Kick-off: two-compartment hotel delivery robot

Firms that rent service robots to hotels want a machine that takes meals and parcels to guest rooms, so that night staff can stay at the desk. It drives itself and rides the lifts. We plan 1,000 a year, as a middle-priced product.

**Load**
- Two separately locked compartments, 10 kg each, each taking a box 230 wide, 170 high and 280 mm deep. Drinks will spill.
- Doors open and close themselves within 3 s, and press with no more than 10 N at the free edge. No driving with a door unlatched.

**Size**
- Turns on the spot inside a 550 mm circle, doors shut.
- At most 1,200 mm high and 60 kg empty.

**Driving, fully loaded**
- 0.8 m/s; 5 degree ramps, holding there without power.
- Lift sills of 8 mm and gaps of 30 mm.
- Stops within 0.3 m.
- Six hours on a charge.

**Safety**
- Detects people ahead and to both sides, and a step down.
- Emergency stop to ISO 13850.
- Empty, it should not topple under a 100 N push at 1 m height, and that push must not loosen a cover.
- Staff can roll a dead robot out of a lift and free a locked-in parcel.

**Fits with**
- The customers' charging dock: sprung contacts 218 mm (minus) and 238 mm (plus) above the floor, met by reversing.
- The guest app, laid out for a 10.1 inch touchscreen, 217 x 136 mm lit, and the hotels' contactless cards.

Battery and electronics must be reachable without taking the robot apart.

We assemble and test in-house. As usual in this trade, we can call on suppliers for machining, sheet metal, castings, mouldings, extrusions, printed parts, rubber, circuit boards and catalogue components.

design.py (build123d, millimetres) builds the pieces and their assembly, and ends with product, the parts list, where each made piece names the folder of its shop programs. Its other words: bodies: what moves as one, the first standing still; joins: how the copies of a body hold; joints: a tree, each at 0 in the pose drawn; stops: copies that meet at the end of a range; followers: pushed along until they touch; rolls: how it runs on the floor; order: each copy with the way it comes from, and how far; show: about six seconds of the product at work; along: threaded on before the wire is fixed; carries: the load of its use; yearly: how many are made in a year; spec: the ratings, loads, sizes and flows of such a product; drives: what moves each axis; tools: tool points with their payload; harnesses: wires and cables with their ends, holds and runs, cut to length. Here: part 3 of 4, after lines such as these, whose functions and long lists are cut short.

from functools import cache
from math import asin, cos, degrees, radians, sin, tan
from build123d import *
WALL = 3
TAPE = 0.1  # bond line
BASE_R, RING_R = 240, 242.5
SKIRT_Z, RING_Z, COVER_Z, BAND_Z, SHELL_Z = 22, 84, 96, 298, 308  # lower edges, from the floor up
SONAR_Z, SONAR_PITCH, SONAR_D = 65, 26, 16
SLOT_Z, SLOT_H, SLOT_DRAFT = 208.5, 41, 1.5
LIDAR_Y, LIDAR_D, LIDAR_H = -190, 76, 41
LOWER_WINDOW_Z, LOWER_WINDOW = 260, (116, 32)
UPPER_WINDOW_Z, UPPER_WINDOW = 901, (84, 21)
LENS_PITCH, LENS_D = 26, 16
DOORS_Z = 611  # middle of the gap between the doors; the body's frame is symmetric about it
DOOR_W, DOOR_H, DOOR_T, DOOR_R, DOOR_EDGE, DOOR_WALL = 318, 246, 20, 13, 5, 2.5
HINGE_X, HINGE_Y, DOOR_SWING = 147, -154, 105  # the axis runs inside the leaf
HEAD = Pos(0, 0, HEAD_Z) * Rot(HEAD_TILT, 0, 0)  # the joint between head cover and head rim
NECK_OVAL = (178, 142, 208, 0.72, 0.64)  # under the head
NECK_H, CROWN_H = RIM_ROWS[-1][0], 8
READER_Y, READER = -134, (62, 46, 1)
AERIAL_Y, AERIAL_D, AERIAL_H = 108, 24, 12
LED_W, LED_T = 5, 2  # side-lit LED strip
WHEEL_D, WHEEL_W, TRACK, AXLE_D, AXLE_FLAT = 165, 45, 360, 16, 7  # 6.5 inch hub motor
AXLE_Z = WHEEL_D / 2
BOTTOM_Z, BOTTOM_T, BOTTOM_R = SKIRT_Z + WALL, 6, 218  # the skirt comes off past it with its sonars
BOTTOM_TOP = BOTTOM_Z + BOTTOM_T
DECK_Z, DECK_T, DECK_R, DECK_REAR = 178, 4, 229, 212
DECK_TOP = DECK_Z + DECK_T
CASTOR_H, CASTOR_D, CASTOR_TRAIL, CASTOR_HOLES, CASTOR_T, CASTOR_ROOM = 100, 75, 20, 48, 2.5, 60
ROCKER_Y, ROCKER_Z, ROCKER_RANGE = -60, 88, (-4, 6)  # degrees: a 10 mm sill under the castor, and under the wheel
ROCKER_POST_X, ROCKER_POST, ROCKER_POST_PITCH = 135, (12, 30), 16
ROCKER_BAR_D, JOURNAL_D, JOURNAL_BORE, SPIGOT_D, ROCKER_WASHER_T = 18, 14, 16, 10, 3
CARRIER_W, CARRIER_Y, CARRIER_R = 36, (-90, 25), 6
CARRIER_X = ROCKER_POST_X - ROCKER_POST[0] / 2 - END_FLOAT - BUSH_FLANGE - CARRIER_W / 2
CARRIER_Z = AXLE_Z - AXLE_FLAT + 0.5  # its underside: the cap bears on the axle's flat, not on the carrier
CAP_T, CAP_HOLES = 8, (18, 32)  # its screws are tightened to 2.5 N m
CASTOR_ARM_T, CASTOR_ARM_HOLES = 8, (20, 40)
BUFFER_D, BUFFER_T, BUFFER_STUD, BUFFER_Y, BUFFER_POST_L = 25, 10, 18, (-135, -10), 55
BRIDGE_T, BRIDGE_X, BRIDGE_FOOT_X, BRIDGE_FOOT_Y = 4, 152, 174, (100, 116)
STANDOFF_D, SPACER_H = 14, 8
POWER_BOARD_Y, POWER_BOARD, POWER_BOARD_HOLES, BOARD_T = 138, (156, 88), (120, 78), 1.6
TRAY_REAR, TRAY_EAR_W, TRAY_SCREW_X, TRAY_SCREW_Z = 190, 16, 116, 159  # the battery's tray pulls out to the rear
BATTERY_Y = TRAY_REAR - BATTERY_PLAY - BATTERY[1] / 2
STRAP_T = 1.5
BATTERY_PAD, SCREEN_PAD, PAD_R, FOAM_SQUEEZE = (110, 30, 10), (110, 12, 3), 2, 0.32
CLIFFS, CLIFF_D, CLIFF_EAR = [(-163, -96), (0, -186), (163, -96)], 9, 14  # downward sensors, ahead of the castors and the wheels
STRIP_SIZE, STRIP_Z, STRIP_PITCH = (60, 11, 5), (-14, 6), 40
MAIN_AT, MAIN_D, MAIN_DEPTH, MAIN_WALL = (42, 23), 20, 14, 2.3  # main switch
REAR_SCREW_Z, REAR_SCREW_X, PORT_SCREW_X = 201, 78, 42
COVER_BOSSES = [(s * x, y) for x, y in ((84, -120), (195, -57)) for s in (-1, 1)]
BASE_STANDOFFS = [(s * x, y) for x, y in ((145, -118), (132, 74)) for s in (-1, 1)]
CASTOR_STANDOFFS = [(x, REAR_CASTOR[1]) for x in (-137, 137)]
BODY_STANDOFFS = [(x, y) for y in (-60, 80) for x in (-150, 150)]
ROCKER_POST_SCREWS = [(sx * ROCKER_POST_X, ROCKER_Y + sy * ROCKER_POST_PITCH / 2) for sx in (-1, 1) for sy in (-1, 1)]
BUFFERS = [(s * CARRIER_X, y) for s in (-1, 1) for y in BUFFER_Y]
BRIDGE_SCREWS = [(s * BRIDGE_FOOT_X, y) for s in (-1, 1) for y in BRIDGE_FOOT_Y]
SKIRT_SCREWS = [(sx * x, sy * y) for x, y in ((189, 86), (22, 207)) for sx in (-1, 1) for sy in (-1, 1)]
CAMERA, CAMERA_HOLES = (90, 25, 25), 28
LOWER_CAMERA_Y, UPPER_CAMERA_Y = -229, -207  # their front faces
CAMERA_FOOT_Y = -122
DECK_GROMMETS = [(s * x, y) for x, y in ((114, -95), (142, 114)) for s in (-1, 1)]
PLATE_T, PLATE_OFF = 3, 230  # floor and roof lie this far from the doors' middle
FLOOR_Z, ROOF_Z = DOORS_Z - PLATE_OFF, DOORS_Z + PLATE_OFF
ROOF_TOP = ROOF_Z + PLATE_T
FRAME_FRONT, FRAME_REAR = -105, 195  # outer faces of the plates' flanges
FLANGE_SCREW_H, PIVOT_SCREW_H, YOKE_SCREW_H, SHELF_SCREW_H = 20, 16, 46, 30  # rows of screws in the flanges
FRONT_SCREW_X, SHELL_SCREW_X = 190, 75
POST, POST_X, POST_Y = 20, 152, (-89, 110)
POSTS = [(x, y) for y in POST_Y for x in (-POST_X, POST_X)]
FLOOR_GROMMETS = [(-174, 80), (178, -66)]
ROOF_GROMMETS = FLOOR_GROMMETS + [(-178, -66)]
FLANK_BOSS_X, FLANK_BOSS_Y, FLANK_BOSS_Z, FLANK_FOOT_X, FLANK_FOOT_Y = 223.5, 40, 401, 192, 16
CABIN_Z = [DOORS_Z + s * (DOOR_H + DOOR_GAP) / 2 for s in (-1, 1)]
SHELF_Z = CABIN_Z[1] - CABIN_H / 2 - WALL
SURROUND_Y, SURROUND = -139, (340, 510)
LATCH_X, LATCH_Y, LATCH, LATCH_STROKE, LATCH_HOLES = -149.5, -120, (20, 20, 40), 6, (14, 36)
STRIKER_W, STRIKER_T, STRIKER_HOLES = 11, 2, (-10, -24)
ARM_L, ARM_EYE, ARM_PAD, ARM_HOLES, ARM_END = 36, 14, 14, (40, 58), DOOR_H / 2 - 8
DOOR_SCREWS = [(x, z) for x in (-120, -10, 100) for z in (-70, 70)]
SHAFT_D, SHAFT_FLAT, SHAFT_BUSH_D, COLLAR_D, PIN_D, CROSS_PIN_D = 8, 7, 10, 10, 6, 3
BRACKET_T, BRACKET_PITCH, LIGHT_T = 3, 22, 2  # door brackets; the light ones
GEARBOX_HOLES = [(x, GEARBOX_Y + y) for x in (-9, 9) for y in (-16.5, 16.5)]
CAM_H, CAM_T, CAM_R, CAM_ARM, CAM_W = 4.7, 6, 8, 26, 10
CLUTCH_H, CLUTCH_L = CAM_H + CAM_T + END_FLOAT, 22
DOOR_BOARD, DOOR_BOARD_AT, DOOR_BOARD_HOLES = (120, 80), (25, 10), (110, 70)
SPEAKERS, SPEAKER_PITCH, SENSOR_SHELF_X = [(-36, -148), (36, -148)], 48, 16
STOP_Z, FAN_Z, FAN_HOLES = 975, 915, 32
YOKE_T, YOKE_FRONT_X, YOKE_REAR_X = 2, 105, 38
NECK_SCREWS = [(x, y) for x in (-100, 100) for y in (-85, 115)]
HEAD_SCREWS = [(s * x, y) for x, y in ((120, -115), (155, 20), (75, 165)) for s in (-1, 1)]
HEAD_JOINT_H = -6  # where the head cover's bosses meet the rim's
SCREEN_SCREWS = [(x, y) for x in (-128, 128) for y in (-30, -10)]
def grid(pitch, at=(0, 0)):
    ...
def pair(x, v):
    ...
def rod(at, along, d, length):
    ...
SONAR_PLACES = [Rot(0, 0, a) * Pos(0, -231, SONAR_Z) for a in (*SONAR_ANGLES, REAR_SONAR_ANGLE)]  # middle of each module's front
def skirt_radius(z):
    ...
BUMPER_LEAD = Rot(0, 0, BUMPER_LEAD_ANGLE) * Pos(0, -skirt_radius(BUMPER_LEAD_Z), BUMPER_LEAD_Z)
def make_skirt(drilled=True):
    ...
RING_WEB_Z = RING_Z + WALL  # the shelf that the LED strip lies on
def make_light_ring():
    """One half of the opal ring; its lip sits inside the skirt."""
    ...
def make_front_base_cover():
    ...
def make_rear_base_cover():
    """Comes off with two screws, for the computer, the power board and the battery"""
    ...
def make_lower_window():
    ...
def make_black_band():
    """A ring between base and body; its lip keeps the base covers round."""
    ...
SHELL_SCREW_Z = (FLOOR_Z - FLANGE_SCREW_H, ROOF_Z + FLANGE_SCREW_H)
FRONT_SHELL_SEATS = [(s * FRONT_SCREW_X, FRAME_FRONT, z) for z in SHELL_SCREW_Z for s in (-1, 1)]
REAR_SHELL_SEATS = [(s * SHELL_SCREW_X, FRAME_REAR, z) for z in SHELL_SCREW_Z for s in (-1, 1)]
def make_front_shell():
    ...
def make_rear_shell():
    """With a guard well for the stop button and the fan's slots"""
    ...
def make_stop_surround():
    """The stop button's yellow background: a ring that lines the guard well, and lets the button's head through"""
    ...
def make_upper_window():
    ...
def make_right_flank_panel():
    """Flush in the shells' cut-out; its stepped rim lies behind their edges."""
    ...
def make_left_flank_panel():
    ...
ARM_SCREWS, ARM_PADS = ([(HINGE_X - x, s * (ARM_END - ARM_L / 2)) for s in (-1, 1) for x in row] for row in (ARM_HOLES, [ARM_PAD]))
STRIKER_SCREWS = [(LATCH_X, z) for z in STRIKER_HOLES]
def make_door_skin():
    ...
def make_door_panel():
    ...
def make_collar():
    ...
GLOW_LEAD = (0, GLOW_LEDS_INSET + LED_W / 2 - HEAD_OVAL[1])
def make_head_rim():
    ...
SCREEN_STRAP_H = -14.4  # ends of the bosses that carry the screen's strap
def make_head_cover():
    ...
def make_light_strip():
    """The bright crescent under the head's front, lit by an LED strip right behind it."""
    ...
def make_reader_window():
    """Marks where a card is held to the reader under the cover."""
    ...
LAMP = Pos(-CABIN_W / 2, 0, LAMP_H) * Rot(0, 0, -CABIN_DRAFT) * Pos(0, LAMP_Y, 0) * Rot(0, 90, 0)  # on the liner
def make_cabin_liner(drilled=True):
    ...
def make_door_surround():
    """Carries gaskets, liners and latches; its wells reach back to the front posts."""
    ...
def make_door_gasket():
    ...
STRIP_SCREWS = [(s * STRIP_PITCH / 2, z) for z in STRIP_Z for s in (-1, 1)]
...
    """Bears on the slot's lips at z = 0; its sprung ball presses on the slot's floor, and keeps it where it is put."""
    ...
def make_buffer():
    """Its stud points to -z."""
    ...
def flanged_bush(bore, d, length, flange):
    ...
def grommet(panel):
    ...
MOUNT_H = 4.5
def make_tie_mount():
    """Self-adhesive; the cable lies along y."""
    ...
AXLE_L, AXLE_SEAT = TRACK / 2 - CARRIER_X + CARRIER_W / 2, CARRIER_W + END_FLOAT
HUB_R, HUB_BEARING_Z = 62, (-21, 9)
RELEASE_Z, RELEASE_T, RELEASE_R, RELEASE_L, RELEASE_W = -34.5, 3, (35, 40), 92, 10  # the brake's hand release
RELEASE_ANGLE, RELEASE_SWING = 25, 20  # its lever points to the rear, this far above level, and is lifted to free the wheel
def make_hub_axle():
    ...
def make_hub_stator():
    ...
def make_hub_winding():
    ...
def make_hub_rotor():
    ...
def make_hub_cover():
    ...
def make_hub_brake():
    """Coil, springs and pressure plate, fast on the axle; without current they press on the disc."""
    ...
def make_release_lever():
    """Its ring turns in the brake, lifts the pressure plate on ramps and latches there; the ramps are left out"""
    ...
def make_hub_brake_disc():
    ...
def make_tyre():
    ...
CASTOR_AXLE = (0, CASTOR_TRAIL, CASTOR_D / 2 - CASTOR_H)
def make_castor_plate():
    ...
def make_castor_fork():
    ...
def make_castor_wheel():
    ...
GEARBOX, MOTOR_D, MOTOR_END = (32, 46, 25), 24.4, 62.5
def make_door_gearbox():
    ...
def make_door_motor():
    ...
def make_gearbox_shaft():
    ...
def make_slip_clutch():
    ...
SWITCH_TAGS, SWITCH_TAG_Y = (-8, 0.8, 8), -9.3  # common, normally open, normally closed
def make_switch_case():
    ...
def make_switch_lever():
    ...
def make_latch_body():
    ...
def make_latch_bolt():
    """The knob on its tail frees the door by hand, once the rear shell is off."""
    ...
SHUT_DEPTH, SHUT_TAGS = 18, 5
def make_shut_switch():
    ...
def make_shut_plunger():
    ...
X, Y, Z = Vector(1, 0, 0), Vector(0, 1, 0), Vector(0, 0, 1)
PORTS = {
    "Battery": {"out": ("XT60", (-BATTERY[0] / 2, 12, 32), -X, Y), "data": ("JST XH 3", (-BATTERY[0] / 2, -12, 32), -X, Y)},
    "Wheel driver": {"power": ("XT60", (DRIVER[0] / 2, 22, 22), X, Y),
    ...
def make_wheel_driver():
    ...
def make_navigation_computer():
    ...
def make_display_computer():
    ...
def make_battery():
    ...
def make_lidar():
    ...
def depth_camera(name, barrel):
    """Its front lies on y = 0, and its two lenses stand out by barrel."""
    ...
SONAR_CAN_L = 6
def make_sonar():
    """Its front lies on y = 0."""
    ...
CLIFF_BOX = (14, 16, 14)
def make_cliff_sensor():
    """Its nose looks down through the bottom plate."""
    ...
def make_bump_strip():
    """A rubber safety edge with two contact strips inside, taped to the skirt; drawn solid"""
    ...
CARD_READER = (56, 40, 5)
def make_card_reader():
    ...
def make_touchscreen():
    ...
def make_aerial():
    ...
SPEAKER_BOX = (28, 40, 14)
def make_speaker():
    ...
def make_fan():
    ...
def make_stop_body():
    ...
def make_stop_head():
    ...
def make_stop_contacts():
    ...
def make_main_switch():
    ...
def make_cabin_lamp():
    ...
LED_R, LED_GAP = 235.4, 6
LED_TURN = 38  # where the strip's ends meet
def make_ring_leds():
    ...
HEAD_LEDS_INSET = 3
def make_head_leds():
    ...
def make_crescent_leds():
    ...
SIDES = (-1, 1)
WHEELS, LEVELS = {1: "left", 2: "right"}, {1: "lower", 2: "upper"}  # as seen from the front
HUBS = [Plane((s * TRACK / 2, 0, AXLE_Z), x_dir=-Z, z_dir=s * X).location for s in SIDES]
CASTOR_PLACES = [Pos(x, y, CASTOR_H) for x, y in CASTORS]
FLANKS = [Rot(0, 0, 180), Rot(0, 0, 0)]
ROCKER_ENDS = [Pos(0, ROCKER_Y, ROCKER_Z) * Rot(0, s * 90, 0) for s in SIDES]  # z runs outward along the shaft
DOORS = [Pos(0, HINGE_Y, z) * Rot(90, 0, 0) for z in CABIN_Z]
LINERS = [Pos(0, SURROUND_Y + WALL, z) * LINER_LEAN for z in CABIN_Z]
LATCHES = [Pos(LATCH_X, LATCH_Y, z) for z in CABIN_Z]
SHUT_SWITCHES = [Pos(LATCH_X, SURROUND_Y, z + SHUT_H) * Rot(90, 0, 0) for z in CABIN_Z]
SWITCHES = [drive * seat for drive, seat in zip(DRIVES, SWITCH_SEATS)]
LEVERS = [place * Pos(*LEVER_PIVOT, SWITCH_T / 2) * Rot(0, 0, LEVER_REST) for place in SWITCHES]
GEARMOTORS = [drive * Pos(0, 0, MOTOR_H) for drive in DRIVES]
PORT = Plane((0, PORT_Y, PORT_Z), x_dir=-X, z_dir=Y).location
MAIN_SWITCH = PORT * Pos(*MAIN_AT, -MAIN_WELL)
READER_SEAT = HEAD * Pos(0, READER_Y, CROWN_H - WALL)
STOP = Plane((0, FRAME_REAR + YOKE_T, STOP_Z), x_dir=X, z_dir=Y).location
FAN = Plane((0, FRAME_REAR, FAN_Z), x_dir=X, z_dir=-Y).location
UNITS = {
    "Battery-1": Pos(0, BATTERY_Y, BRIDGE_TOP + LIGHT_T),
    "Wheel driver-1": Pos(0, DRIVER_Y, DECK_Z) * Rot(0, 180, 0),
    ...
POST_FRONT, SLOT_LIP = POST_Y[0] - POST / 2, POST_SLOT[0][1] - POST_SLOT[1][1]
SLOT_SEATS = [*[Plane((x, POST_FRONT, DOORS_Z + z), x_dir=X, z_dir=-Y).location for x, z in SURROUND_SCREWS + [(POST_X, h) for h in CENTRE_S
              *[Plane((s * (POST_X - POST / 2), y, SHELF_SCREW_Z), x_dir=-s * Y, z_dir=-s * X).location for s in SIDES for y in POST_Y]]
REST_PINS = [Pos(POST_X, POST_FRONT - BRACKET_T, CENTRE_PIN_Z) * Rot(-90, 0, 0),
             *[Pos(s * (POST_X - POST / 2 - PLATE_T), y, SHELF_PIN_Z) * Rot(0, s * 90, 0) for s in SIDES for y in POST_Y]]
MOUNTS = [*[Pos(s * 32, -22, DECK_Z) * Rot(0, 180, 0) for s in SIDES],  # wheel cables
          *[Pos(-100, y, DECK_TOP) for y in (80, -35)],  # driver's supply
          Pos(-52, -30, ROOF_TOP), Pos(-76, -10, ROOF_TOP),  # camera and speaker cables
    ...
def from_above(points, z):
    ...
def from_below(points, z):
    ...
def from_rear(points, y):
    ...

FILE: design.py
def from_front(points, y):
    return [Pos(x, y, z) * Rot(90, 0, 0) for x, z in points]


def axis_of(place, way=Z):
    return (place * Pos(way)).position - place.position


def at(places, piece, frame=Location()):
    return [frame * place * piece for place in places]


YOKE_FRONT_SCREWS, YOKE_REAR_SCREWS = pair(YOKE_FRONT_X, ROOF_Z + YOKE_SCREW_H), pair(YOKE_REAR_X, ROOF_Z + FLANGE_SCREW_H)
PIVOT_SCREWS = [(HINGE_X + s * BRACKET_PITCH / 2, z) for z in (FLOOR_Z - PIVOT_SCREW_H, ROOF_Z + PIVOT_SCREW_H) for s in SIDES]
SENSOR_SHELF_SCREWS = pair(SENSOR_SHELF_X, ROOF_Z + SHELF_SCREW_H)
FRAME_NUTS = {  # M4, by the sheet that they are pressed into
    "Floor plate-1": from_below(FLANK_FOOT_SCREWS, FLOOR_Z - PLATE_T) + from_front(pair(SHELL_SCREW_X, SHELL_SCREW_Z[0]), FRAME_REAR - PLATE_T),
    "Roof plate-1": from_rear(SENSOR_SHELF_SCREWS, FRAME_FRONT + PLATE_T) + from_front(YOKE_FRONT_SCREWS, FRAME_FRONT)
    + from_front(pair(SHELL_SCREW_X, SHELL_SCREW_Z[1]) + YOKE_REAR_SCREWS, FRAME_REAR - PLATE_T),
    **{f"Pivot bracket-{k}": from_front(PIVOT_SCREWS[2 * k - 2:2 * k], FRAME_FRONT - BRACKET_T) for k in LEVELS}}

if __name__ == "__main__":
    tapping, insert = make_tapping_screw(), turned([(5, -8), (5, 0)]) - rod((0, 0, -8), Z, 4, 8)
    lens_barrel = BASE_R + LOWER_CAMERA_Y
    assembly = Compound(children=[
        Pos(0, 0, BOTTOM_Z) * make_bottom_plate(),  # Bottom plate-1
        make_castor_bridge(),  # Castor bridge-1
        *at(from_above(BRIDGE_SCREWS, BOTTOM_TOP + BRIDGE_T), button_screw(6, 10)),  # Bridge screw
        *at(CASTOR_PLACES, make_castor_plate()),  # Castor plate
        *at(CASTOR_PLACES, make_castor_fork()),  # Castor fork
        *at([p * Pos(CASTOR_AXLE) * Rot(0, 90, 0) for p in CASTOR_PLACES], make_castor_wheel()),  # Castor wheel
        *at(from_below(CASTOR_SCREWS[:8], CASTOR_H - CASTOR_T), button_screw(5, 10)),  # Front castor screw
        *at(from_below(CASTOR_SCREWS[8:], CASTOR_H - CASTOR_T), button_screw(5, 6)),  # Castor screw
        *at(from_above(CASTOR_STANDOFFS, BRIDGE_TOP), make_castor_standoff()),  # Castor standoff
        *at(from_below(CASTOR_STANDOFFS, CASTOR_H) + from_above(BUFFERS, DECK_TOP), button_screw(6, 12)),  # Standoff screw
        *at(from_above(BASE_STANDOFFS, BOTTOM_TOP), make_base_standoff()),  # Base standoff
        *at(from_above(pair(ROCKER_POST_X, ROCKER_Y), BOTTOM_TOP), make_rocker_post()),  # Rocker post
        *at(from_below(BASE_STANDOFFS + ROCKER_POST_SCREWS, BOTTOM_Z), button_screw(6, 16)),  # Bottom screw
        ROCKER_ENDS[1] * make_rocker_shaft(),  # Rocker shaft-1
        *at([end * Pos(0, 0, ROCKER_POST_X + ROCKER_POST[0] / 2) for end in ROCKER_ENDS], tube(17, 6.4, ROCKER_WASHER_T)),  # Rocker washer
        *at([end * Pos(0, 0, ROCKER_POST_X + ROCKER_POST[0] / 2 + ROCKER_WASHER_T) for end in ROCKER_ENDS], button_screw(6, 12)),  # Rocker screw
        *at(from_above(pair(CARRIER_X, 0), CARRIER_Z), make_wheel_carrier()),  # Wheel carrier
        *at([end * Pos(0, 0, CARRIER_X) * Rot(turn, 0, 0) * Pos(0, 0, CARRIER_W / 2) for end in ROCKER_ENDS for turn in (0, 180)],
            flanged_bush(JOURNAL_D, JOURNAL_BORE, 12, 22)),  # Rocker bush
        *at(from_below(pair(CARRIER_X, 0), AXLE_Z - AXLE_FLAT), make_axle_cap()),  # Axle cap
        *at(from_below(CAP_SCREWS, AXLE_Z - AXLE_FLAT - CAP_T), cap_screw(6, 20)),  # Cap screw
        *at([Pos(0, 0, CASTOR_H + CASTOR_ARM_T / 2) * Rot(0, turn, 0) for turn in (180, 0)], make_castor_arm()),  # Castor arm
        *at(from_above(CASTOR_ARM_SCREWS, CASTOR_H + CASTOR_ARM_T), cap_screw(6, 20)),  # Castor arm screw
        *at(from_below(BUFFERS, DECK_Z), make_buffer_post()),  # Buffer post
        *at(from_below(BUFFERS, DECK_Z - BUFFER_POST_L), make_buffer()),  # Buffer
        *at(HUBS, make_hub_axle()),  # Hub axle
        *at(HUBS, make_hub_stator()),  # Hub stator
        *at(HUBS, make_hub_winding()),  # Hub winding
        *at([h * Pos(0, 0, 4) for h in HUBS], tube(52, 17, 3)),  # Hub encoder
        *at([h * Pos(0, 0, z) for h in HUBS for z in HUB_BEARING_Z], tube(35, 17, 10)),  # Hub bearing
        *at([h * Pos(0, 0, -12) for h in HUBS], tube(111, 105, 24)),  # Hub magnets
        *at(HUBS, make_hub_rotor()),  # Hub rotor
        *at(HUBS, make_hub_cover()),  # Hub cover
        *at(HUBS, make_hub_brake()),  # Hub brake
        *at([h * Pos(0, 0, RELEASE_Z) * Rot(0, 0, s * (90 + RELEASE_ANGLE)) for h, s in zip(HUBS, SIDES)], make_release_lever()),  # Release lever
        *at(HUBS, make_hub_brake_disc()),  # Hub brake disc
        *at(HUBS, make_tyre()),  # Tyre
        Pos(0, BATTERY_Y, BRIDGE_TOP) * make_battery_tray(),  # Battery tray-1
        *at(from_rear(pair(TRAY_SCREW_X, TRAY_SCREW_Z), TRAY_REAR + LIGHT_T), button_screw(4, 8)),  # Tray screw
        UNITS["Battery-1"] * make_battery(),  # Battery-1
        Pos(0, BATTERY_Y, DECK_Z - BATTERY_PAD[2]) * make_battery_pad(),  # Battery pad-1
        UNITS["Wheel driver-1"] * make_wheel_driver(),  # Wheel driver-1
        *at(from_below(DRIVER_SCREWS, DECK_Z - 2), button_screw(3, 6)),  # Driver screw
        *at(from_above(POWER_BOARD_SCREWS, DECK_TOP) + from_above(DOOR_BOARD_SCREWS, ROOF_TOP), brass_pillar(6)),  # Board spacer
        Pos(0, POWER_BOARD_Y, DECK_TOP + SPACER_H) * make_power_board(),  # Power board-1
        Pos(*DOOR_BOARD_AT, ROOF_TOP + SPACER_H) * make_door_board(),  # Door board-1
        *at(from_above(POWER_BOARD_SCREWS, DECK_TOP) + from_above(DOOR_BOARD_SCREWS, ROOF_TOP), button_screw(3, 6), Pos(0, 0, SPACER_H + BOARD_T)),  # Board screw
        *at(from_above(CLIFFS, BOTTOM_TOP), make_cliff_sensor()),  # Cliff sensor
        *at(from_above(CLIFF_SCREWS, BOTTOM_TOP + 2), button_screw(3, 6)),  # Cliff screw
        make_bump_strip(),  # Bump strip-1
        make_skirt(),  # Skirt-1
        *at(from_below(SKIRT_SCREWS, SKIRT_Z), button_screw(4, 8)),  # Skirt screw
        *at(SONAR_PLACES, make_sonar()),  # Sonar
        *at([s * p for s in SONAR_PLACES for p in from_front(pair(SONAR_PITCH / 2, 0), 0)], tube(SONAR_D - 0.1, SONAR_D - 4, SONAR_CAN_L)),  # Sonar can
        *at([Rot(0, 0, 0), Rot(0, 0, 180)], make_light_ring()),  # Light ring
        Pos(0, 0, RING_WEB_Z) * Rot(0, 0, LED_TURN) * make_ring_leds(),  # Ring LED strip-1
        Pos(0, 0, DECK_Z) * make_deck(),  # Deck-1
        *at(from_above(BASE_STANDOFFS + CASTOR_STANDOFFS + ROCKER_POST_SCREWS, DECK_TOP), button_screw(6, 16)),  # Deck screw
        *at(from_above(DECK_GROMMETS, DECK_Z), grommet(DECK_T)),  # Deck grommet
        Pos(0, LIDAR_Y, DECK_TOP) * make_lidar(),  # Lidar-1
        *at(from_below(LIDAR_SCREWS, DECK_Z), button_screw(3, 8)),  # Lidar screw
        Pos(0, 0, DECK_TOP) * make_camera_bracket(),  # Camera bracket-1
        UNITS["Lower camera-1"] * depth_camera("Lower camera", lens_barrel - 0.5),  # Lower camera-1
        *at(from_front(pair(LENS_PITCH / 2, 0), 0), tube(LENS_D, LENS_D - 4, lens_barrel), UNITS["Lower camera-1"]),  # Lens ring
        UNITS["Upper camera-1"] * depth_camera("Upper camera", 3),  # Upper camera-1
        *at(from_below(camera_screws(LOWER_CAMERA_Y), LOWER_WINDOW_Z) + from_below(camera_screws(UPPER_CAMERA_Y), UPPER_WINDOW_Z),
            button_screw(3, 6), Pos(0, 0, -CAMERA[2] / 2 - LIGHT_T)),  # Camera screw
        *at(from_above(COVER_BOSSES, DECK_TOP), make_cover_bracket()),  # Cover bracket
        UNITS["Navigation computer-1"] * make_navigation_computer(),  # Navigation computer-1
        *at(from_above(COVER_FOOT_SCREWS + CAMERA_FOOT_SCREWS + COMPUTER_SCREWS, DECK_TOP + LIGHT_T), button_screw(4, 5)),  # Foot screw
        PORT * make_charging_panel(),  # Charging panel-1
        *at([Pos(0, z) for z in STRIP_Z], make_charging_strip(), PORT),  # Charging strip
        *at(from_below(STRIP_SCREWS, -WALL), button_screw(3, 8), PORT),  # Strip screw
        *at(from_below(STRIP_TERMINALS, 0), brass_pillar(4), PORT),  # Strip terminal
        *at(from_below(STRIP_TERMINALS, -SPACER_H), button_screw(3, 5), PORT),  # Terminal screw
        MAIN_SWITCH * make_main_switch(),  # Main switch-1
        *at(from_rear(pair(PORT_SCREW_X, REAR_SCREW_Z) + pair(REAR_SCREW_X, REAR_SCREW_Z), DECK_REAR + WALL), button_screw(4, 8)),  # Rear base screw
        make_front_base_cover(),  # Front base cover-1
        make_lower_window(),  # Lower window-1
        *at([*[Pos(x, y, SLOT_Z) * Rot(-90, 0, 0) for x, y in COVER_BOSSES], *[Pos(p) * Rot(-90, 0, 0) for p in FRONT_SHELL_SEATS],
             *[HEAD * p for p in from_below(NECK_SCREWS, NECK_H)]], insert),  # Insert
        *at([Pos(x, y + LIGHT_T, SLOT_Z) * Rot(-90, 0, 0) for x, y in COVER_BOSSES], button_screw(4, 10)),  # Front cover screw
        make_rear_base_cover(),  # Rear base cover-1

        make_black_band(),  # Black band-1
        *at(from_above(BODY_STANDOFFS, DECK_TOP), make_body_standoff()),  # Body standoff
        *at(from_below(BODY_STANDOFFS, DECK_Z) + from_above(BODY_STANDOFFS, FLOOR_Z), button_screw(6, 12)),  # Body screw
        Pos(0, 0, FLOOR_Z) * make_floor_plate(),  # Floor plate-1
        *at(from_above(POSTS, FLOOR_Z), make_frame_post()),  # Frame post
        *at(from_below(POSTS, FLOOR_Z - PLATE_T) + from_above(POSTS, ROOF_TOP), button_screw(5, 16)),  # Post screw
        *at(REST_PINS, spring_pin(18)),  # Rest pin
        Pos(0, 0, SHELF_Z) * make_shelf(),  # Shelf-1
        Pos(0, 0, ROOF_Z) * make_roof_plate(),  # Roof plate-1
        *at(sum(FRAME_NUTS.values(), []), clinch_nut(4)),  # Frame nut
        *at(from_below(FLOOR_GROMMETS, FLOOR_Z) + from_above(ROOF_GROMMETS, ROOF_Z), grommet(PLATE_T)),  # Frame grommet
        *at([p * Pos(0, 0, -SLOT_LIP) for p in SLOT_SEATS], make_slot_nut()),  # Slot nut
        *at([p * Pos(0, 0, PLATE_T) for p in SLOT_SEATS], button_screw(5, 8)),  # Slot screw
        Pos(0, 0, DOORS_Z) * make_door_surround(),  # Door surround-1
        *at(LINERS, make_cabin_liner()),  # Cabin liner
        *at([liner * LAMP for liner in LINERS], make_cabin_lamp()),  # Cabin lamp
        *at(from_front([(0, z) for z in CABIN_Z], SURROUND_Y), make_door_gasket()),  # Door gasket
        *at(LATCHES, make_latch_body()),  # Latch body
        *at(LATCHES, make_latch_bolt()),  # Latch bolt
        *at(from_front([(LATCH_X, z + h) for z in CABIN_Z for h in LATCH_HOLES], SURROUND_Y), button_screw(3, 12)),  # Latch screw
        *at(SHUT_SWITCHES, make_shut_switch()),  # Shut switch
        *at(SHUT_SWITCHES, make_shut_plunger()),  # Shut plunger
        Pos(HINGE_X, HINGE_Y, DOORS_Z) * make_centre_hinge(),  # Centre hinge-1
        Pos(HINGE_X, HINGE_Y, DOORS_Z) * make_centre_pin(),  # Centre pin-1
        *at(DOORS, make_door_skin()),  # Door skin
        *at(DOORS, make_door_panel()),  # Door panel
        *at([d * p for d in DOORS for p in from_below(DOOR_SCREWS, -DOOR_WALL)], tapping),  # Door screw
        *at([Pos(HINGE_X, HINGE_Y, z + s * (ARM_END - ARM_L / 2)) for z in CABIN_Z for s in SIDES], make_hinge_arm()),  # Hinge arm
        *at([d * p for d in DOORS for p in from_below(ARM_SCREWS, -ARM_T)], tapping),  # Arm screw
        *at(from_above([(HINGE_X, HINGE_Y)], DOORS_Z - ARM_GAP) + from_below([(HINGE_X, HINGE_Y)], DOORS_Z + ARM_GAP), flanged_bush(PIN_D, SHAFT_D, 10, 12)),  # Pin bush
        *at(DRIVES, make_door_shaft()),  # Door shaft
        *at([d * Pos(0, ARM_EYE / 2, z) * Rot(90, 0, 0) for z in SHAFT_PINS for d in DRIVES], spring_pin(ARM_EYE)),  # Cross pin
        *at(LATCHES, make_striker()),  # Striker
        *at([d * p for d in DOORS for p in from_below(STRIKER_SCREWS, -DOOR_T / 2 - STRIKER_T)], tapping),  # Striker screw
        *at(DRIVES, make_pivot_bracket()),  # Pivot bracket
        *at([d * Rot(180, 0, 0) for d in DRIVES], flanged_bush(SHAFT_D, SHAFT_BUSH_D, 5.5, 15)),  # Shaft bush
        *at(from_rear(PIVOT_SCREWS, FRAME_FRONT + PLATE_T), button_screw(4, 8)),  # Pivot screw
        *at(SWITCHES, make_switch_case()),  # Door switch
        *at(LEVERS, make_switch_lever()),  # Switch lever
        *at([d * p for d, points in zip(DRIVES, SWITCH_SCREWS) for p in from_above(points, BRACKET_T + SWITCH_T)], cap_screw(2, 10)),  # Switch screw
        *at([d * Pos(0, 0, CAM_H + CAM_T / 2) * Rot(0, flip, 0) for d, flip in zip(DRIVES, (180, 0))], make_door_cam()),  # Door cam
        *at([d * Pos(0, 0, CLUTCH_H) for d in DRIVES], make_slip_clutch()),  # Slip clutch
        *at([d * p for d in DRIVES for p in from_above(MOTOR_POSTS, BRACKET_T)], make_motor_post()),  # Motor post
        *at([d * p for d in DRIVES for p in from_below(MOTOR_POSTS, 0)], button_screw(5, 10)),  # Motor post screw
        *at(GEARMOTORS, make_motor_bracket()),  # Motor bracket
        *at([g * p for g in GEARMOTORS for p in from_above(MOTOR_POSTS, 0)], button_screw(5, 10)),  # Motor bracket screw
        *at(GEARMOTORS, make_door_gearbox()),  # Door gearbox
        *at(GEARMOTORS, make_door_motor()),  # Door motor
        *at(GEARMOTORS, make_gearbox_shaft()),  # Gearbox shaft
        *at([g * p for g in GEARMOTORS for p in from_below(GEARBOX_HOLES, -BRACKET_T)], button_screw(3, 6)),  # Gearbox screw
        Pos(0, 0, SENSOR_SHELF_Z) * make_sensor_shelf(),  # Sensor shelf-1
        *at(from_front(SENSOR_SHELF_SCREWS, FRAME_FRONT - LIGHT_T), button_screw(4, 8)),  # Sensor shelf screw
        *at(from_above(SPEAKERS, SENSOR_SHELF_Z), make_speaker()),  # Speaker
        *at(from_above(SPEAKER_SCREWS, SENSOR_SHELF_Z + 3), button_screw(3, 8)),  # Speaker screw
        *at(from_below(SPEAKER_SCREWS, SENSOR_SHELF_Z - LIGHT_T), clinch_nut(3)),  # Speaker nut
        UNITS["Display computer-1"] * make_display_computer(),  # Display computer-1
        *at(from_above(DISPLAY_BOX_SCREWS, ROOF_TOP + 2), button_screw(3, 6)),  # Display computer screw
        *at(MOUNTS, make_tie_mount()),  # Tie mount
        make_left_flank_panel(),  # Left flank panel-1
        make_right_flank_panel(),  # Right flank panel-1
        *at(FLANKS, make_flank_bracket(), Pos(0, 0, FLOOR_Z)),  # Flank bracket
        *at([b * Pos(FLANK_BOSS_X - LIGHT_T, s * FLANK_BOSS_Y, FLANK_BOSS_Z) * Rot(0, -90, 0) for b in FLANKS for s in SIDES], tapping),  # Flank screw
        *at(from_above(FLANK_FOOT_SCREWS, FLOOR_Z + LIGHT_T), button_screw(4, 8)),  # Flank foot screw
        make_front_shell(),  # Front shell-1
        make_upper_window(),  # Upper window-1
        *at([Pos(x, y + PLATE_T, z) * Rot(-90, 0, 0) for x, y, z in FRONT_SHELL_SEATS], button_screw(4, 10)),  # Front shell screw
        make_rear_shell(),  # Rear shell-1
        make_stop_surround(),  # Stop surround-1
        *at([Pos(x, y + WALL, z) * Rot(-90, 0, 0) for x, y, z in REAR_SHELL_SEATS], button_screw(4, 8)),  # Rear shell screw
        Pos(0, 0, ROOF_Z) * make_head_yoke(),  # Head yoke-1
        *at(from_rear(YOKE_FRONT_SCREWS, FRAME_FRONT + PLATE_T + YOKE_T) + from_rear(YOKE_REAR_SCREWS, FRAME_REAR + YOKE_T), button_screw(4, 8)),  # Yoke screw
        STOP * make_stop_body(),  # Stop button body-1
        STOP * make_stop_head(),  # Stop button head-1
        STOP * Pos(0, 0, -YOKE_T - 6) * tube(29, 22, 6),  # Stop button nut-1
        STOP * make_stop_contacts(),  # Stop button contacts-1
        FAN * make_fan(),  # Fan-1
        *at(from_above(grid((FAN_HOLES, FAN_HOLES)), 10), cap_screw(3, 14), FAN),  # Fan screw
        *at(from_below(grid((FAN_HOLES, FAN_HOLES)), -YOKE_T), clinch_nut(3), FAN),  # Fan nut
        HEAD * make_collar(),  # Collar-1
        HEAD * Pos(0, 0, YOKE_H) * make_head_leds(),  # Head LED strip-1
        HEAD * make_head_rim(),  # Head rim-1
        HEAD * make_light_strip(),  # Light strip-1
        HEAD * Pos(0, 0, NECK_H) * make_crescent_leds(),  # Crescent LED strip-1
        *at(from_below(NECK_SCREWS, YOKE_H - YOKE_T), button_screw(4, 12), HEAD),  # Neck screw
        HEAD * make_head_cover(),  # Head cover-1
        *at(from_below(HEAD_SCREWS, HEAD_JOINT_H - 2.5), tapping, HEAD),  # Head screw
        UNITS["Touchscreen-1"] * make_touchscreen(),  # Touchscreen-1
        HEAD * Pos(0, 0, SCREEN_STRAP_H - STRAP_T) * make_screen_strap(),  # Screen strap-1
        HEAD * Pos(0, -20, SCREEN_STRAP_H) * make_screen_pad(),  # Screen pad-1
        *at(from_below(SCREEN_SCREWS, SCREEN_STRAP_H - STRAP_T), tapping, HEAD),  # Screen screw
        HEAD * Pos(0, READER_Y, CROWN_H - 0.6) * make_reader_window(),  # Reader window-1
        READER_SEAT * make_card_reader(),  # Card reader-1
        HEAD * Pos(0, AERIAL_Y, CROWN_H) * make_aerial(),  # Aerial-1
        HEAD * Pos(0, AERIAL_Y, CROWN_H - WALL - 5) * hexagon(16, 10, 5),  # Aerial nut-1
    ])


# ======================================================================== wiring
# Rails
#   VBAT    25.6 V from the battery, 20 A fuse. The charging strips feed it through a 5 A fuse and two diodes side by side
#   VDRIVE  VBAT through the stop relay (30 A) to the wheel driver: 12 A. The driver's own resistor burns what braking lifts it over 30 V
#   +24V    VBAT (29.2 V when full) through a 5 A fuse and the main switch, with a suppressor: converters for 36 V and more, light ring (1 A fuse), trunk
#   +12V    2 A from the power board: navigation computer, which feeds the lidar and the lower camera over USB
#   +5V     1 A from the power board: its controller, the driver's logic, six sonars, three cliff sensors
#   VBODY   +24V through the door board's 2.5 A fuse: display computer (wide input; screen, upper camera, card reader, speakers), and latches,
#           lamps, fan and head lights, which are pulsed down to a mean of 24 V, as the light ring is
#   VDOOR   +24V through a 1 A fuse and one contact of the stop button: two H-bridges, each limited to 0.3 A
#   STOP    VBODY through its other contact, down the trunk to the stop relay's coil, to the driver's RUN input, and through 100 ohms to VDRIVE
# Stopping needs no message: without RUN the driver slows the wheels at 2.5 m/s2, and a capacitor holds the relay for these 0.4 s. Then VDRIVE is cut,
#   and with it the two brakes, which springs apply. The bump strip and the cliff sensors take RUN away through the power board's controller.
#   That closes the relay only once VDRIVE is precharged, and withholds RUN if VDRIVE stayed up with the relay open
#   A lifted release lever frees its wheel without power, and its switch opens the brake's coil: the driver finds no current there, and will not run
# The wheel driver runs the hub motors and their brakes, and reads their encoders. The door board runs the door motors and reads each door's open switch;
#   a door counts as shut only when its plunger switch and its latch's bolt contact, in series, are both closed
# One RS485 pair (A, B) joins both computers, both boards, the wheel driver, the sonars and the battery's gauge; the power board reads the dock's voltage.
#   Each board ends the pair with 120 ohms, and the power board biases it while nobody sends

def spot(place, *at):
    return list((place * Pos(*at)).position)


def header(board, ref):
    return {"board": f"{board} board-1", "ref": ref}


def socket(copy, port, **more):
    plug, mouth, out, row = PORTS[copy.split("-")[0]][port]
    return terminal(copy, plug, UNITS[copy], mouth, out, row, **more)


def terminal(copy, by, place, at, out, row, **more):
    return {"on": copy, "by": by, "at": spot(place, *at), "out": list(axis_of(place, out)), "row": list(axis_of(place, row)), **more}


def mount_tie(k, bundle):
    return {"tie": f"Tie mount-{k}", "at": spot(MOUNTS[k - 1], 0, 0, MOUNT_H + bundle / 2), "along": list(axis_of(MOUNTS[k - 1], Y))}


def post_tie(k, z, bundle):
    x, y = POSTS[k - 1]
    return {"tie": f"Frame post-{k}", "at": [x * (1 + (POST + bundle) / 2 / POST_X), y - 6.5 * y / abs(y), z], "along": list(Z)}


def standoff_tie(name, k, side, z, bundle):
    x, y = {"Base": BASE_STANDOFFS, "Castor": CASTOR_STANDOFFS, "Body": BODY_STANDOFFS}[name][k - 1]
    return {"tie": f"{name} standoff-{k}", "at": list(Vector(x, y, z) + side * (STANDOFF_D + bundle) / 2), "along": list(Z)}


def head_tape(on, after, *at):
    """Leads a wire along under the screen; it is put on before the head is closed."""
    return {"by": "tape", "on": on, "after": after, "at": spot(HEAD, *at), "along": list(axis_of(HEAD, Y))}


def deck_grommet(k):
    return [*DECK_GROMMETS[k - 1], DECK_Z + DECK_T / 2]


def straight(a, b, size, *cores):
    """Wires from pin to like pin; each core is its net, colour and amps."""
    return [[net, f"{a}.{pin}", f"{b}.{pin}", f"{size} {colour}", amps] for pin, (net, colour, amps) in enumerate(cores, 1)]


def link(name, after, a, b, via, wires=(), cable=None, cover=None, **holds):
    """A harness without branches."""
    return {"name": name, "after": after, "ends": {"a": a, "b": b}, "holds": holds, "wires": list(wires),
            "runs": [{"via": ["a", *via, "b"], **({"cover": cover} if cover else {})}],
            "cables": [{"kind": cable[0], "d": cable[1], "from": "a", "to": "b", "amps": cable[2]}] if cable else []}


def bus(size, *more):
    return straight("a", "b", size, ("+5V", "red", 0.15), ("A", "yellow", 0.05), ("B", "green", 0.05), ("GND", "black", 0.15), *more)


def heavy_pair(net, amps):
    return straight("a", "b", "AWG14 silicone", ("GND", "black", amps), (net, "red", amps))


def lamp_pair(plus, switched, size, amps):
    return straight("a", "b", size, (plus, "red", amps), (switched, "black", amps))


def wheel_harness(k, s):
    signals = (("5V", "red"), ("GND", "black"), ("ENC A", "white"), ("ENC B", "grey"), ("HALL U", "yellow"), ("HALL V", "green"), ("HALL W", "blue"))
    plugs = ("phases", "encoder", "brake")
    return {"name": f"{WHEELS[k].title()} wheel", "after": "@deck",
            "ends": {"hub": terminal(f"Hub axle-{k}", "lead", HUBS[k - 1], (0, 0, -AXLE_L), -Z, Y, pitch=0.5),
                     **{plug: socket("Wheel driver-1", f"{plug} {k}", keyed="its lead reaches no other socket") for plug in plugs}},
            "holds": {"t": mount_tie(k, 8)},
            "runs": [{"via": ["hub", 140, [s * 40, 10, 128], "t"], "cover": "sleeve"}, ["t", 49, "phases"], ["t", 57, "encoder"], ["t", 60, "brake"]],
            "wires": [*straight("hub", "phases", "AWG18 silicone", (f"U{k}", "yellow", 6.5), (f"V{k}", "green", 6.5), (f"W{k}", "blue", 6.5)),
                      *[[f"BRAKE{k}{pole}", f"hub.{10 + pin}", f"brake.{pin}", f"AWG24 silicone {colour}", 0.3] for pin, pole, colour in ((1, "+", "red"), (2, "-", "black"))]],
            "cables": [{"kind": "7x0.08 screened robot cable", "d": 3.8, "from": "hub", "to": "encoder",
                        "cores": [[f"{net} {k}", str(pin + 3), str(pin), colour, 0.05] for pin, (net, colour) in enumerate(signals, 1)]}]}


def drive_harness(k, s):
    """A door's motor and open switch; s is the way from the doors' middle to its drive."""
    def beyond(x, y, h):
        return [x, y, DOORS_Z + s * (PLATE_OFF + h)]

    tags = terminal(f"Door switch-{k}", "solder", SWITCHES[k - 1], (sum(SWITCH_TAGS[:2]) / 2, SWITCH_TAG_Y, SWITCH_T / 2), -Y, X, pitch=SWITCH_TAGS[1] - SWITCH_TAGS[0])
    motor = terminal(f"Door motor-{k}", "solder", GEARMOTORS[k - 1], (0, MOTOR_END + 8, GEARBOX[2] / 2), Y, X, pitch=16)
    holds, way = {"t": mount_tie(12 - k, 3.5)}, ["board", 75, "t"]
    if s < 0:
        x, y = FLOOR_GROMMETS[1]
        holds |= {"roof": mount_tie(9, 4), **{f"p{i}": post_tie(2, z, 4) for i, z in enumerate((790, 670, 550, 430))}}
        way = {"via": ["board", 65, "roof", 175, [x - 4, y + 35, ROOF_Z + 22], [x, y, ROOF_Z], "p0", 121, "p1", 121, "p2", 121, "p3", 190, [x, y, FLOOR_Z],
                       beyond(x - 4, y + 25, 25), beyond(145, -12, 15), "t"], "cover": "sleeve"}
    return {"name": f"{LEVELS[k].title()} door drive", "after": "Door board-1", "holds": holds,
            "ends": {"board": header("Door", f"J{k + 1}"), "motor": motor, "open": tags},
            "runs": [way, ["t", 108, beyond(128, -66, 35), beyond(142, -60, 70), "motor"],
                     ["t", 165 + 15 * s, beyond(108, -88, 50), beyond(95, -104, 64), beyond(84, -122, 48), "open"]],
            "wires": [*straight("board", "motor", "AWG24", (f"M{k}A", "red", 0.3), (f"M{k}B", "blue", 0.3)),
                      [f"OPEN{k}", "board.4", "open.2", "AWG26 yellow", 0.01], ["GND", "board.5", "open.1", "AWG26 black", 0.01]]}


TRUNK_X, TRUNK_Y = FLOOR_GROMMETS[0]
TRUNK = {
    "name": "Trunk", "after": "@body",
    "ends": {"base": header("Power", "J7"), "top": header("Door", "J1"),
             "navigation": socket("Navigation computer-1", "lan"), "display": socket("Display computer-1", "lan")},
    "holds": {"s": standoff_tie("Body", 3, -X, 305, 8),
              **{f"p{i}": post_tie(3, z, 8) for i, z in enumerate((440, 555, 670, 785))},
              "y": {"at": [TRUNK_X, TRUNK_Y, ROOF_Z + 18], "along": list(Z)}, "roof": mount_tie(7, 5)},
    "runs": [{"via": ["base", 200, [-115, 135, 250], "s"], "cover": "twisted"},
             ["navigation", 150, [-145, 55, 230], "s"],
             {"via": ["s", 146, [TRUNK_X, TRUNK_Y, FLOOR_Z], "p0", 116, "p1", 116, "p2", 116, "p3", 83, [TRUNK_X, TRUNK_Y, ROOF_Z], "y"], "cover": "braid"},
             {"via": ["y", 105, [-150, 55, 880], "roof", 105, [-55, 38, 885], "top"], "cover": "twisted"}, ["y", 150, [-140, 110, 900], "display"]],
    "wires": straight("base", "top", "AWG20", ("STOP", "orange", 0.05), ("A", "yellow", 0.05), ("+24V", "red", 1.8), ("GND", "black", 0.9),
                      ("B", "green", 0.05), ("GND", "black", 0.9)),
    "cables": [{"kind": "Cat6", "d": 3.8, "from": "navigation", "to": "display", "amps": 0.1}]}


def cabin_wires(k):
    """A cabin's latch coil and lamp, and the loop through its bolt contact and plunger switch."""
    ends = (("VBODY", f"latch{k}.1", "red", 0.5), (f"LATCH{k}", f"latch{k}.2", "black", 0.5), ("VBODY", f"lamp{k}.1", "red", 0.05),
            (f"LAMP{k}", f"lamp{k}.2", "black", 0.05), (f"SHUT{k}", f"latch{k}.3", "white", 0.01), ("GND", f"shut{k}.2", "grey", 0.01))
    return [*[[net, f"board.{pin}", end, f"AWG26 {colour}", amps] for pin, (net, end, colour, amps) in enumerate(ends, 6 * k - 5)],
            [f"BOLT{k}", f"latch{k}.4", f"shut{k}.1", "AWG26 violet", 0.01]]


CABINS = {
    "name": "Cabins", "after": "Door board-1",
    "ends": {"board": header("Door", "J4") | {"fitted_in_place": True},
             **{f"latch{k}": terminal(f"Latch body-{k}", "lead", LATCHES[k - 1], (-LATCH[0] / 2, 4, 24), -X, Z) for k in LEVELS},
             **{f"shut{k}": terminal(f"Shut switch-{k}", "solder", SHUT_SWITCHES[k - 1], (-1.4, 0, -SHUT_DEPTH - 3.5), -X, Y, pitch=SHUT_TAGS) for k in LEVELS},
             **{f"lamp{k}": socket(f"Cabin lamp-{k}", "in") for k in LEVELS}},
    "holds": {"roof": mount_tie(8, 4.6), **{f"p{i}": post_tie(1, z, 4.6) for i, z in enumerate((795, 690, 560))}},
    "runs": [{"via": ["board", 128, [-60, -25, 885], "roof", 140, [-165, -60, ROOF_Z + 20], [*ROOF_GROMMETS[2], ROOF_Z], "p0", 106, "p1", 131, "p2"], "cover": "tape"},
             *[[tie, length, f"{end}{k}"] for k, tie in ((1, "p2"), (2, "p0")) for end, length in (("latch", 75), ("lamp", 90), ("shut", 145))]],
    "wires": cabin_wires(1) + cabin_wires(2)}

BUMPER_PLUGS = {"by": "JST SM 2", "at": [180, -108, 62]}  # an inline pair, so that the skirt can come off
EDGE_SENSORS = {
    "name": "Edge sensors", "after": "@deck",
    "ends": {"board": header("Power", "J10") | {"fitted_in_place": True}, "bump": BUMPER_PLUGS | {"out": [-0.6, 0, 0.8], "mates": "Bump strip.b"},
             **{f"cliff{k}": terminal(f"Cliff sensor-{k}", "lead", Pos(*xy, BOTTOM_TOP), (0, 0, CLIFF_BOX[2]), Z, X) for k, xy in enumerate(CLIFFS, 1)}},
    "holds": {**{name: mount_tie(k, bundle) for name, k, bundle in (("rear", 14, 4.4), ("front", 15, 4.4), ("middle", 16, 3.4), ("across", 17, 2.6))},
              "y": {"at": [*DECK_GROMMETS[1], DECK_Z - 10], "along": list(Z)},
              "left": standoff_tie("Base", 1, -X, 115, 2.6), "right": standoff_tie("Base", 2, X, 105, 3.2)},
    "runs": [*[{"via": via, "cover": "tape"} for via in (["board", 115, "rear", 86, "front", 75, deck_grommet(2), "y"], ["y", 90, [148, -100, 140], "right"],
                                                         ["y", 145, [96, -118, 150], [84, -170, 164], "middle", 106, "across", 160, [-130, -165, 160], "left"])],
             ["left", 80, "cliff1"], ["middle", 155, [4, -188, 130], "cliff2"], ["right", 70, "cliff3"], ["right", 45, "bump"]],
    "wires": [*[[net, f"board.{3 * k - 3 + pin}", f"cliff{k}.{pin}", f"AWG26 {colour}", 0.03]
                for k in (1, 2, 3) for pin, (net, colour) in enumerate((("+5V", "red"), (f"CLIFF{k}", "white"), ("GND", "black")), 1)],
              ["BUMP", "board.10", "bump.1", "AWG26 brown", 0.01], ["GND", "board.11", "bump.2", "AWG26 blue", 0.01]]}

SPEAKER_LEADS = {
    "name": "Speakers", "after": "Door board-1",
    "ends": {"plug": socket("Display computer-1", "speakers"),
             **{f"s{k}": terminal(f"Speaker-{k}", "lead", Pos(*xy, SENSOR_SHELF_Z), (-8, SPEAKER_BOX[1] / 2, 11), Y, X) for k, xy in enumerate(SPEAKERS, 1)}},
    "holds": {"t": mount_tie(6, 2.6)},
    "runs": [["plug", 160, [-62, 85, 885], [-76, 40, 852], "t"], ["t", 150, [-56, -88, 910], "s1"], ["t", 210, [-60, -60, 890], [10, -88, 915], "s2"]],
    "wires": [[f"SPEAKER{k}{pole}", f"plug.{2 * k - 2 + pin}", f"s{k}.{pin}", f"AWG26 {colour}", 0.6]
              for k in (1, 2) for pin, pole, colour in ((1, "+", "red"), (2, "-", "black"))]}

USB = ("USB cable", 3.5, 0.5)
HARNESSES = [
    link("Battery", "@battery", socket("Battery-1", "out", keyed="its lead reaches no other socket"),
         header("Power", "J1") | {"keyed": "a female plug, where the drive supply has a male one"},
         [215, deck_grommet(3), [-95, 120, 245]], heavy_pair("BAT", 15)),
    link("Battery gauge", "@battery", socket("Battery-1", "data"), header("Power", "J8"), [170, deck_grommet(3), [-105, 108, 218]],
         straight("a", "b", "AWG26", ("A", "yellow", 0.05), ("B", "green", 0.05), ("GND", "black", 0.05)), cover="twisted"),
    link("Drive supply", "@deck", header("Power", "J3"), socket("Wheel driver-1", "power"),
         [135, [-92, 150, 225], "rear", 116, "front", 125, deck_grommet(1)], heavy_pair("VDRIVE", 12), rear=mount_tie(3, 7.4), front=mount_tie(4, 7.4)),
    link("Base bus", "@deck", header("Power", "J4"), socket("Wheel driver-1", "bus in"), [95, "rear", 86, "front", 135, deck_grommet(2)],
         bus("AWG24", ("RUN", "orange", 0.01)), cover="twisted", rear=mount_tie(12, 4), front=mount_tie(13, 4)),
    *[wheel_harness(k, s) for k, s in zip(WHEELS, SIDES)], EDGE_SENSORS,
    link("Bump strip", "Bump strip-1", terminal("Bump strip-1", "lead", BUMPER_LEAD, (0, -TAPE, 0), Y, X),
         BUMPER_PLUGS | {"out": [0.6, 0, -0.8], "mates": "Edge sensors.bump", "fitted_in_place": True}, [32],
         straight("a", "b", "AWG26", ("BUMP", "brown", 0.01), ("GND", "blue", 0.01))),
    link("Sonar feed", "@deck", socket("Wheel driver-1", "bus out"), socket("Sonar-5", "in"), [120, [125, -150, 155], "t", 65], bus("AWG26"), cover="twisted",
         t=standoff_tie("Base", 2, -Y, 128, 3.2)),
    *[link(f"Sonar link {k}", "Sonar-6", socket(f"Sonar-{k + 1}", "out"), socket(f"Sonar-{k}", "in"), [85], bus("AWG26"), cover="twisted")
      for k in range(1, 5)],
    link("Rear sonar", "@deck", header("Power", "J9"), socket("Sonar-6", "in"), [170, deck_grommet(4), "t", 135, [150, 166, 106], [130, 186, 85], "skirt", 110], bus("AWG26"), cover="twisted",
         t=standoff_tie("Castor", 2, X, 135, 3.2),
         skirt={"by": "tape", "on": "Skirt-1", "at": spot(Rot(0, 0, -20), 0, skirt_radius(76) - WALL - 1.5, 76), "along": list(axis_of(Rot(0, 0, -20), X))}),
    link("Light ring", "@deck", header("Power", "J5"),
         terminal("Ring LED strip-1", "lead", Rot(0, 0, LED_TURN + 1), (LED_R - LED_W / 2, 0, RING_WEB_Z + 1.5), -X, Y), [265, deck_grommet(4)], lamp_pair("LEDS", "RING", "AWG22", 0.22)),
    link("Computer supply", "@deck", header("Power", "J6"), socket("Navigation computer-1", "power"), [85],
         straight("a", "b", "AWG22", ("+12V", "red", 2), ("GND", "black", 2), ("A", "yellow", 0.05), ("B", "green", 0.05)), cover="twisted"),
    link("Lidar", "@deck", terminal("Lidar-1", "lead", Pos(0, LIDAR_Y, DECK_TOP), (0, LIDAR_D / 2, 17), Y, X), socket("Navigation computer-1", "lidar"),
         [88, [0, CAMERA_FOOT_Y - 14, LIDAR_LEAD_Z - 2]], cable=USB),
    link("Lower camera", "@deck", socket("Lower camera-1", "usb"), socket("Navigation computer-1", "camera"), [145, [6, -135, 258]], cable=USB),
    {"name": "Charging panel", "after": "@charging panel",
     "ends": {"board": header("Power", "J2"), "switch": terminal("Main switch-1", "spade 4.8", MAIN_SWITCH, (0, 0, -MAIN_DEPTH - 2), -Z, Y, pitch=7),
              **{pole: terminal(f"Terminal screw-{k}", "ring M3", PORT, (*STRIP_TERMINALS[k - 1], -SPACER_H), X, -Z) for pole, k in (("minus", 1), ("plus", 2))}},
     "runs": [["board", 65, "switch"], ["board", 80, [-30, 218, 222], "minus"], ["board", 80, [-28, 216, 234], "plus"]],
     "wires": [["GND", "board.1", "minus.1", "AWG18 silicone black", 4], ["DOCK", "board.2", "plus.1", "AWG18 silicone red", 4],
               ["+24V", "board.3", "switch.1", "AWG18 silicone orange", 3], ["MAIN", "board.4", "switch.2", "AWG18 silicone brown", 3]]},
    TRUNK, CABINS, SPEAKER_LEADS, drive_harness(1, -1), drive_harness(2, 1),
    link("Upper camera", "Door board-1", socket("Upper camera-1", "usb"), socket("Display computer-1", "camera"),
         [170, [-12, -103, 903], "t", 100], cable=USB, t=mount_tie(5, USB[1])),
    link("Display supply", "Door board-1", header("Door", "J8"), socket("Display computer-1", "power"), [90],
         straight("a", "b", "AWG24", ("VBODY", "red", 0.6), ("A", "yellow", 0.05), ("B", "green", 0.05), ("GND", "black", 0.6)), cover="twisted"),
    link("Screen", "@head", socket("Touchscreen-1", "usb"), socket("Display computer-1", "screen"), [145], cable=("USB cable", 4, 1)),
    link("Aerial", "@head", terminal("Aerial-1", "lead", HEAD, (0, AERIAL_Y, CROWN_H - 11), -Z, X), socket("Display computer-1", "aerial"), [185], cable=("coax", 2.8, 0.1)),
    link("Stop button", "@head", header("Door", "J5"), terminal("Stop button contacts-1", "ferrule", STOP, (0, 0, -47), -Z, X, pitch=9), [180],
         straight("a", "b", "AWG22", ("VBODY", "red", 0.05), ("STOP", "orange", 0.05), ("DOORS", "brown", 0.6), ("VDOOR", "violet", 0.6)), cover="sleeve"),
    link("Fan", "@head", header("Door", "J6"), terminal("Fan-1", "lead", FAN, (19.5, -8, 10), Z, Y), [180], lamp_pair("VBODY", "FAN", "AWG26", 0.05), cover="twisted"),
    link("Collar light", "@head", header("Door", "J7"), terminal("Head LED strip-1", "lead", HEAD, (0, HEAD_LEDS_INSET + LED_W / 2 - NECK_OVAL[1], YOKE_H - LED_T), -Z, X),
         [165, [-2, -98, 935]], lamp_pair("VBODY", "GLOW", "AWG26", 0.17), cover="twisted"),
    link("Crescent light", "@head", header("Door", "J9") | {"fitted_in_place": True}, terminal("Crescent LED strip-1", "lead", HEAD, (*GLOW_LEAD, NECK_H), Z, X),
         [210, spot(HEAD, 0, 36, -32), "rear", 91, "front", 95], lamp_pair("VBODY", "GLOW", "AWG26", 0.13), cover="twisted",
         **{name: head_tape("Head rim-1", "Crescent LED strip-1", 0, y, NECK_H + WALL + 1) for name, y in (("front", -90), ("rear", 0))}),
    link("Card reader", "@head", socket("Display computer-1", "reader"), terminal("Card reader-1", "lead", READER_SEAT, (20, 0, -CARD_READER[2]), -Z, X),
         [220, spot(HEAD, 24, 40, -26), "t", 130],
         straight("a", "b", "AWG26", ("CARD 5V", "red", 0.1), ("CARD TX", "yellow", 0.01), ("CARD RX", "green", 0.01), ("GND", "black", 0.1)), cover="twisted",
         t=head_tape("Screen strap-1", "Screen screw-1", 20, -20, SCREEN_STRAP_H - STRAP_T - 1.3)),
]


# ======================================================================== product

def n(name, first, last=None):
    """The names of copies: the first so many, or from first to last."""
    return [f"{name}-{k}" for k in (range(1, first + 1) if last is None else range(first, last + 1))]


def share(name, k, count):
    """The copies that belong to the k-th of like sub-assemblies, each of which has count."""
    return n(name, (k - 1) * count + 1, k * count)


def each(names, k):
    return [f"{name}-{k}" for name in names]


def made(material, finish, *names, **more):
    return {name: {"folder": name.lower().replace(" ", "_"), "material": material, "finish": finish, **more} for name in names}


def standard(bought, *names):
    return {name: {"bought": bought} for name in names}


def unit(bought, *parts):
    """A bought unit; each part is its name, material, finish, grams and any threads."""
    return {name: {"bought": bought, "material": material, "finish": finish, "grams": grams, **({"threads": threads} if threads else {})}
            for name, material, finish, grams, *threads in parts}


def thread(d, pitch, z0, z1, at=(0, 0), male=False):
    return {"male": male, "d": d, "pitch": pitch, "from": [*at, z0], "to": [*at, z1]}


def put(copies, way=None, travel=30):
    return {"put": [copies] if isinstance(copies, str) else copies, **({"from": list(way), "travel": travel} if way else {})}


def group(name, *steps):
    return {"group": name, "steps": list(steps)}


def hub_fixed(k):
    return each(["Hub axle", "Hub stator", "Hub winding", "Hub encoder", "Hub brake"], k) + share("Hub bearing", k, 2)


def hub_turning(k):
    return each(["Hub rotor", "Hub magnets", "Hub cover", "Hub brake disc", "Tyre"], k)


def castor(k):
    return each(["Castor plate", "Castor fork", "Castor wheel"], k)


WHITE, BLACK, COATED = "#ecebe6 plastic", "#17181c plastic", "black paint"
HEAD_UP = axis_of(HEAD)
DRIVE_ARM, IDLE_ARM = {1: "Hinge arm-1", 2: "Hinge arm-4"}, {1: "Hinge arm-2", 2: "Hinge arm-3"}
CAMERA_THREADS = [thread(3, 0.5, -CAMERA[2] / 2, 5 - CAMERA[2] / 2, p) for p in camera_screws(0)]

PIECES = {
    **made("ABS", WHITE, "Front base cover", "Rear base cover", "Front shell", "Rear shell", "Door skin", "Door panel", "Head rim", "Cabin liner"),
    **made("ABS", BLACK, "Black band", "Left flank panel", "Right flank panel", "Charging panel"),
    **made("PC-ABS", "#23262f plastic", "Skirt"),
    **made("PC-ABS", "#1b2038 plastic", "Head cover"),
    **made("ABS", "#8b8d92 plastic", "Door surround"),
    **made("ABS", "#ffc400 plastic", "Stop surround"),
    **made("PC", "#0a6cf0 plastic", "Collar"),  # tinted, and lit from inside
    **made("PC", "#2cc4ff plastic", "Light ring"),
    **made("PC", "#e6fbff plastic", "Light strip"),
    **made("acrylic", "#1c1e28 plastic", "Lower window", "Upper window"),  # clear to infrared
    **made("acrylic", "#d5d4dc plastic", "Reader window"),
    **made("mild steel S235", COATED, "Bottom plate", "Castor bridge", "Deck", "Floor plate", "Roof plate", "Head yoke"),
    **made("mild steel S235", "zinc steel", "Castor arm", "Battery tray", "Cover bracket", "Camera bracket", "Axle cap", "Flank bracket",
           "Centre hinge", "Pivot bracket", "Motor bracket", "Door cam", "Sensor shelf", "Screen strap"),
    **made("stainless steel 304", "stainless steel", "Striker"),
    **made("aluminium 5052-H32", "aluminium", "Shelf"),
    **made("aluminium 6063-T6", "aluminium", "Frame post", "Hinge arm"),
    **made("aluminium 6061-T6", "aluminium", "Wheel carrier", "Rocker post"),

    **made("free-cutting steel 11SMnPb30", "zinc steel", "Base standoff", "Castor standoff", "Body standoff", "Buffer post", "Motor post"),
    **made("steel C45", "blackened steel", "Rocker shaft"),
    **made("alloy steel 42CrMo4", "blackened steel", "Door shaft"),
    **made("stainless steel 303", "stainless steel", "Centre pin"),
    **made("foam", "dark grey foam", "Door gasket", "Battery pad", "Screen pad"),
    **made("brass C260", "nickel", "Charging strip"),
    **made("FR4", "green", "Power board", "Door board"),
    # Machine screws of M4 and over, and those of the door drives, are bought with a locking patch
    **standard("ISO7380 M6x10", "Bridge screw"),
    **standard("ISO7380 M6x12", "Body screw", "Standoff screw", "Rocker screw"),
    **standard("ISO7380 M6x16", "Bottom screw", "Deck screw"),
    **standard("ISO4762 M6x20", "Cap screw", "Castor arm screw"),
    **standard("ISO7380 M5x6", "Castor screw"),
    **standard("ISO7380 M5x8", "Slot screw"),
    **standard("ISO7380 M5x10", "Front castor screw", "Motor post screw", "Motor bracket screw"),
    **standard("ISO7380 M5x16", "Post screw"),
    **standard("ISO7380 M4x5", "Foot screw"),
    **standard("ISO7380 M4x8", "Skirt screw", "Tray screw", "Rear base screw", "Pivot screw", "Rear shell screw",
               "Sensor shelf screw", "Flank foot screw", "Yoke screw"),
    **standard("ISO7380 M4x10", "Front cover screw", "Front shell screw"),
    **standard("ISO7380 M4x12", "Neck screw"),
    **standard("ISO7380 M3x5", "Terminal screw"),
    **standard("ISO7380 M3x6", "Driver screw", "Cliff screw", "Board screw", "Camera screw", "Gearbox screw", "Display computer screw"),
    **standard("ISO7380 M3x8", "Lidar screw", "Strip screw", "Speaker screw"),
    **standard("ISO7380 M3x12", "Latch screw"),
    **standard("ISO4762 M3x14", "Fan screw"),
    **standard("ISO4762 M2x10", "Switch screw"),
    **standard("TAPPING 2.9x9.5", "Door screw", "Arm screw", "Striker screw", "Flank screw", "Head screw", "Screen screw"),
    **standard("INSERT M4x8", "Insert"),
    **standard("CLINCH M4", "Frame nut"),
    **standard("CLINCH M3", "Speaker nut", "Fan nut"),
    **standard("ISO4035 M10x1", "Aerial nut"),
    **unit("heavy tempered washer to DIN 6340, 6.4 x 17 x 3", ("Rocker washer", "steel", "zinc steel", 4.6)),
    **unit("slotted spring pin 3 x 14 to ISO 8752", ("Cross pin", "spring steel", "blackened steel", 0.5)),
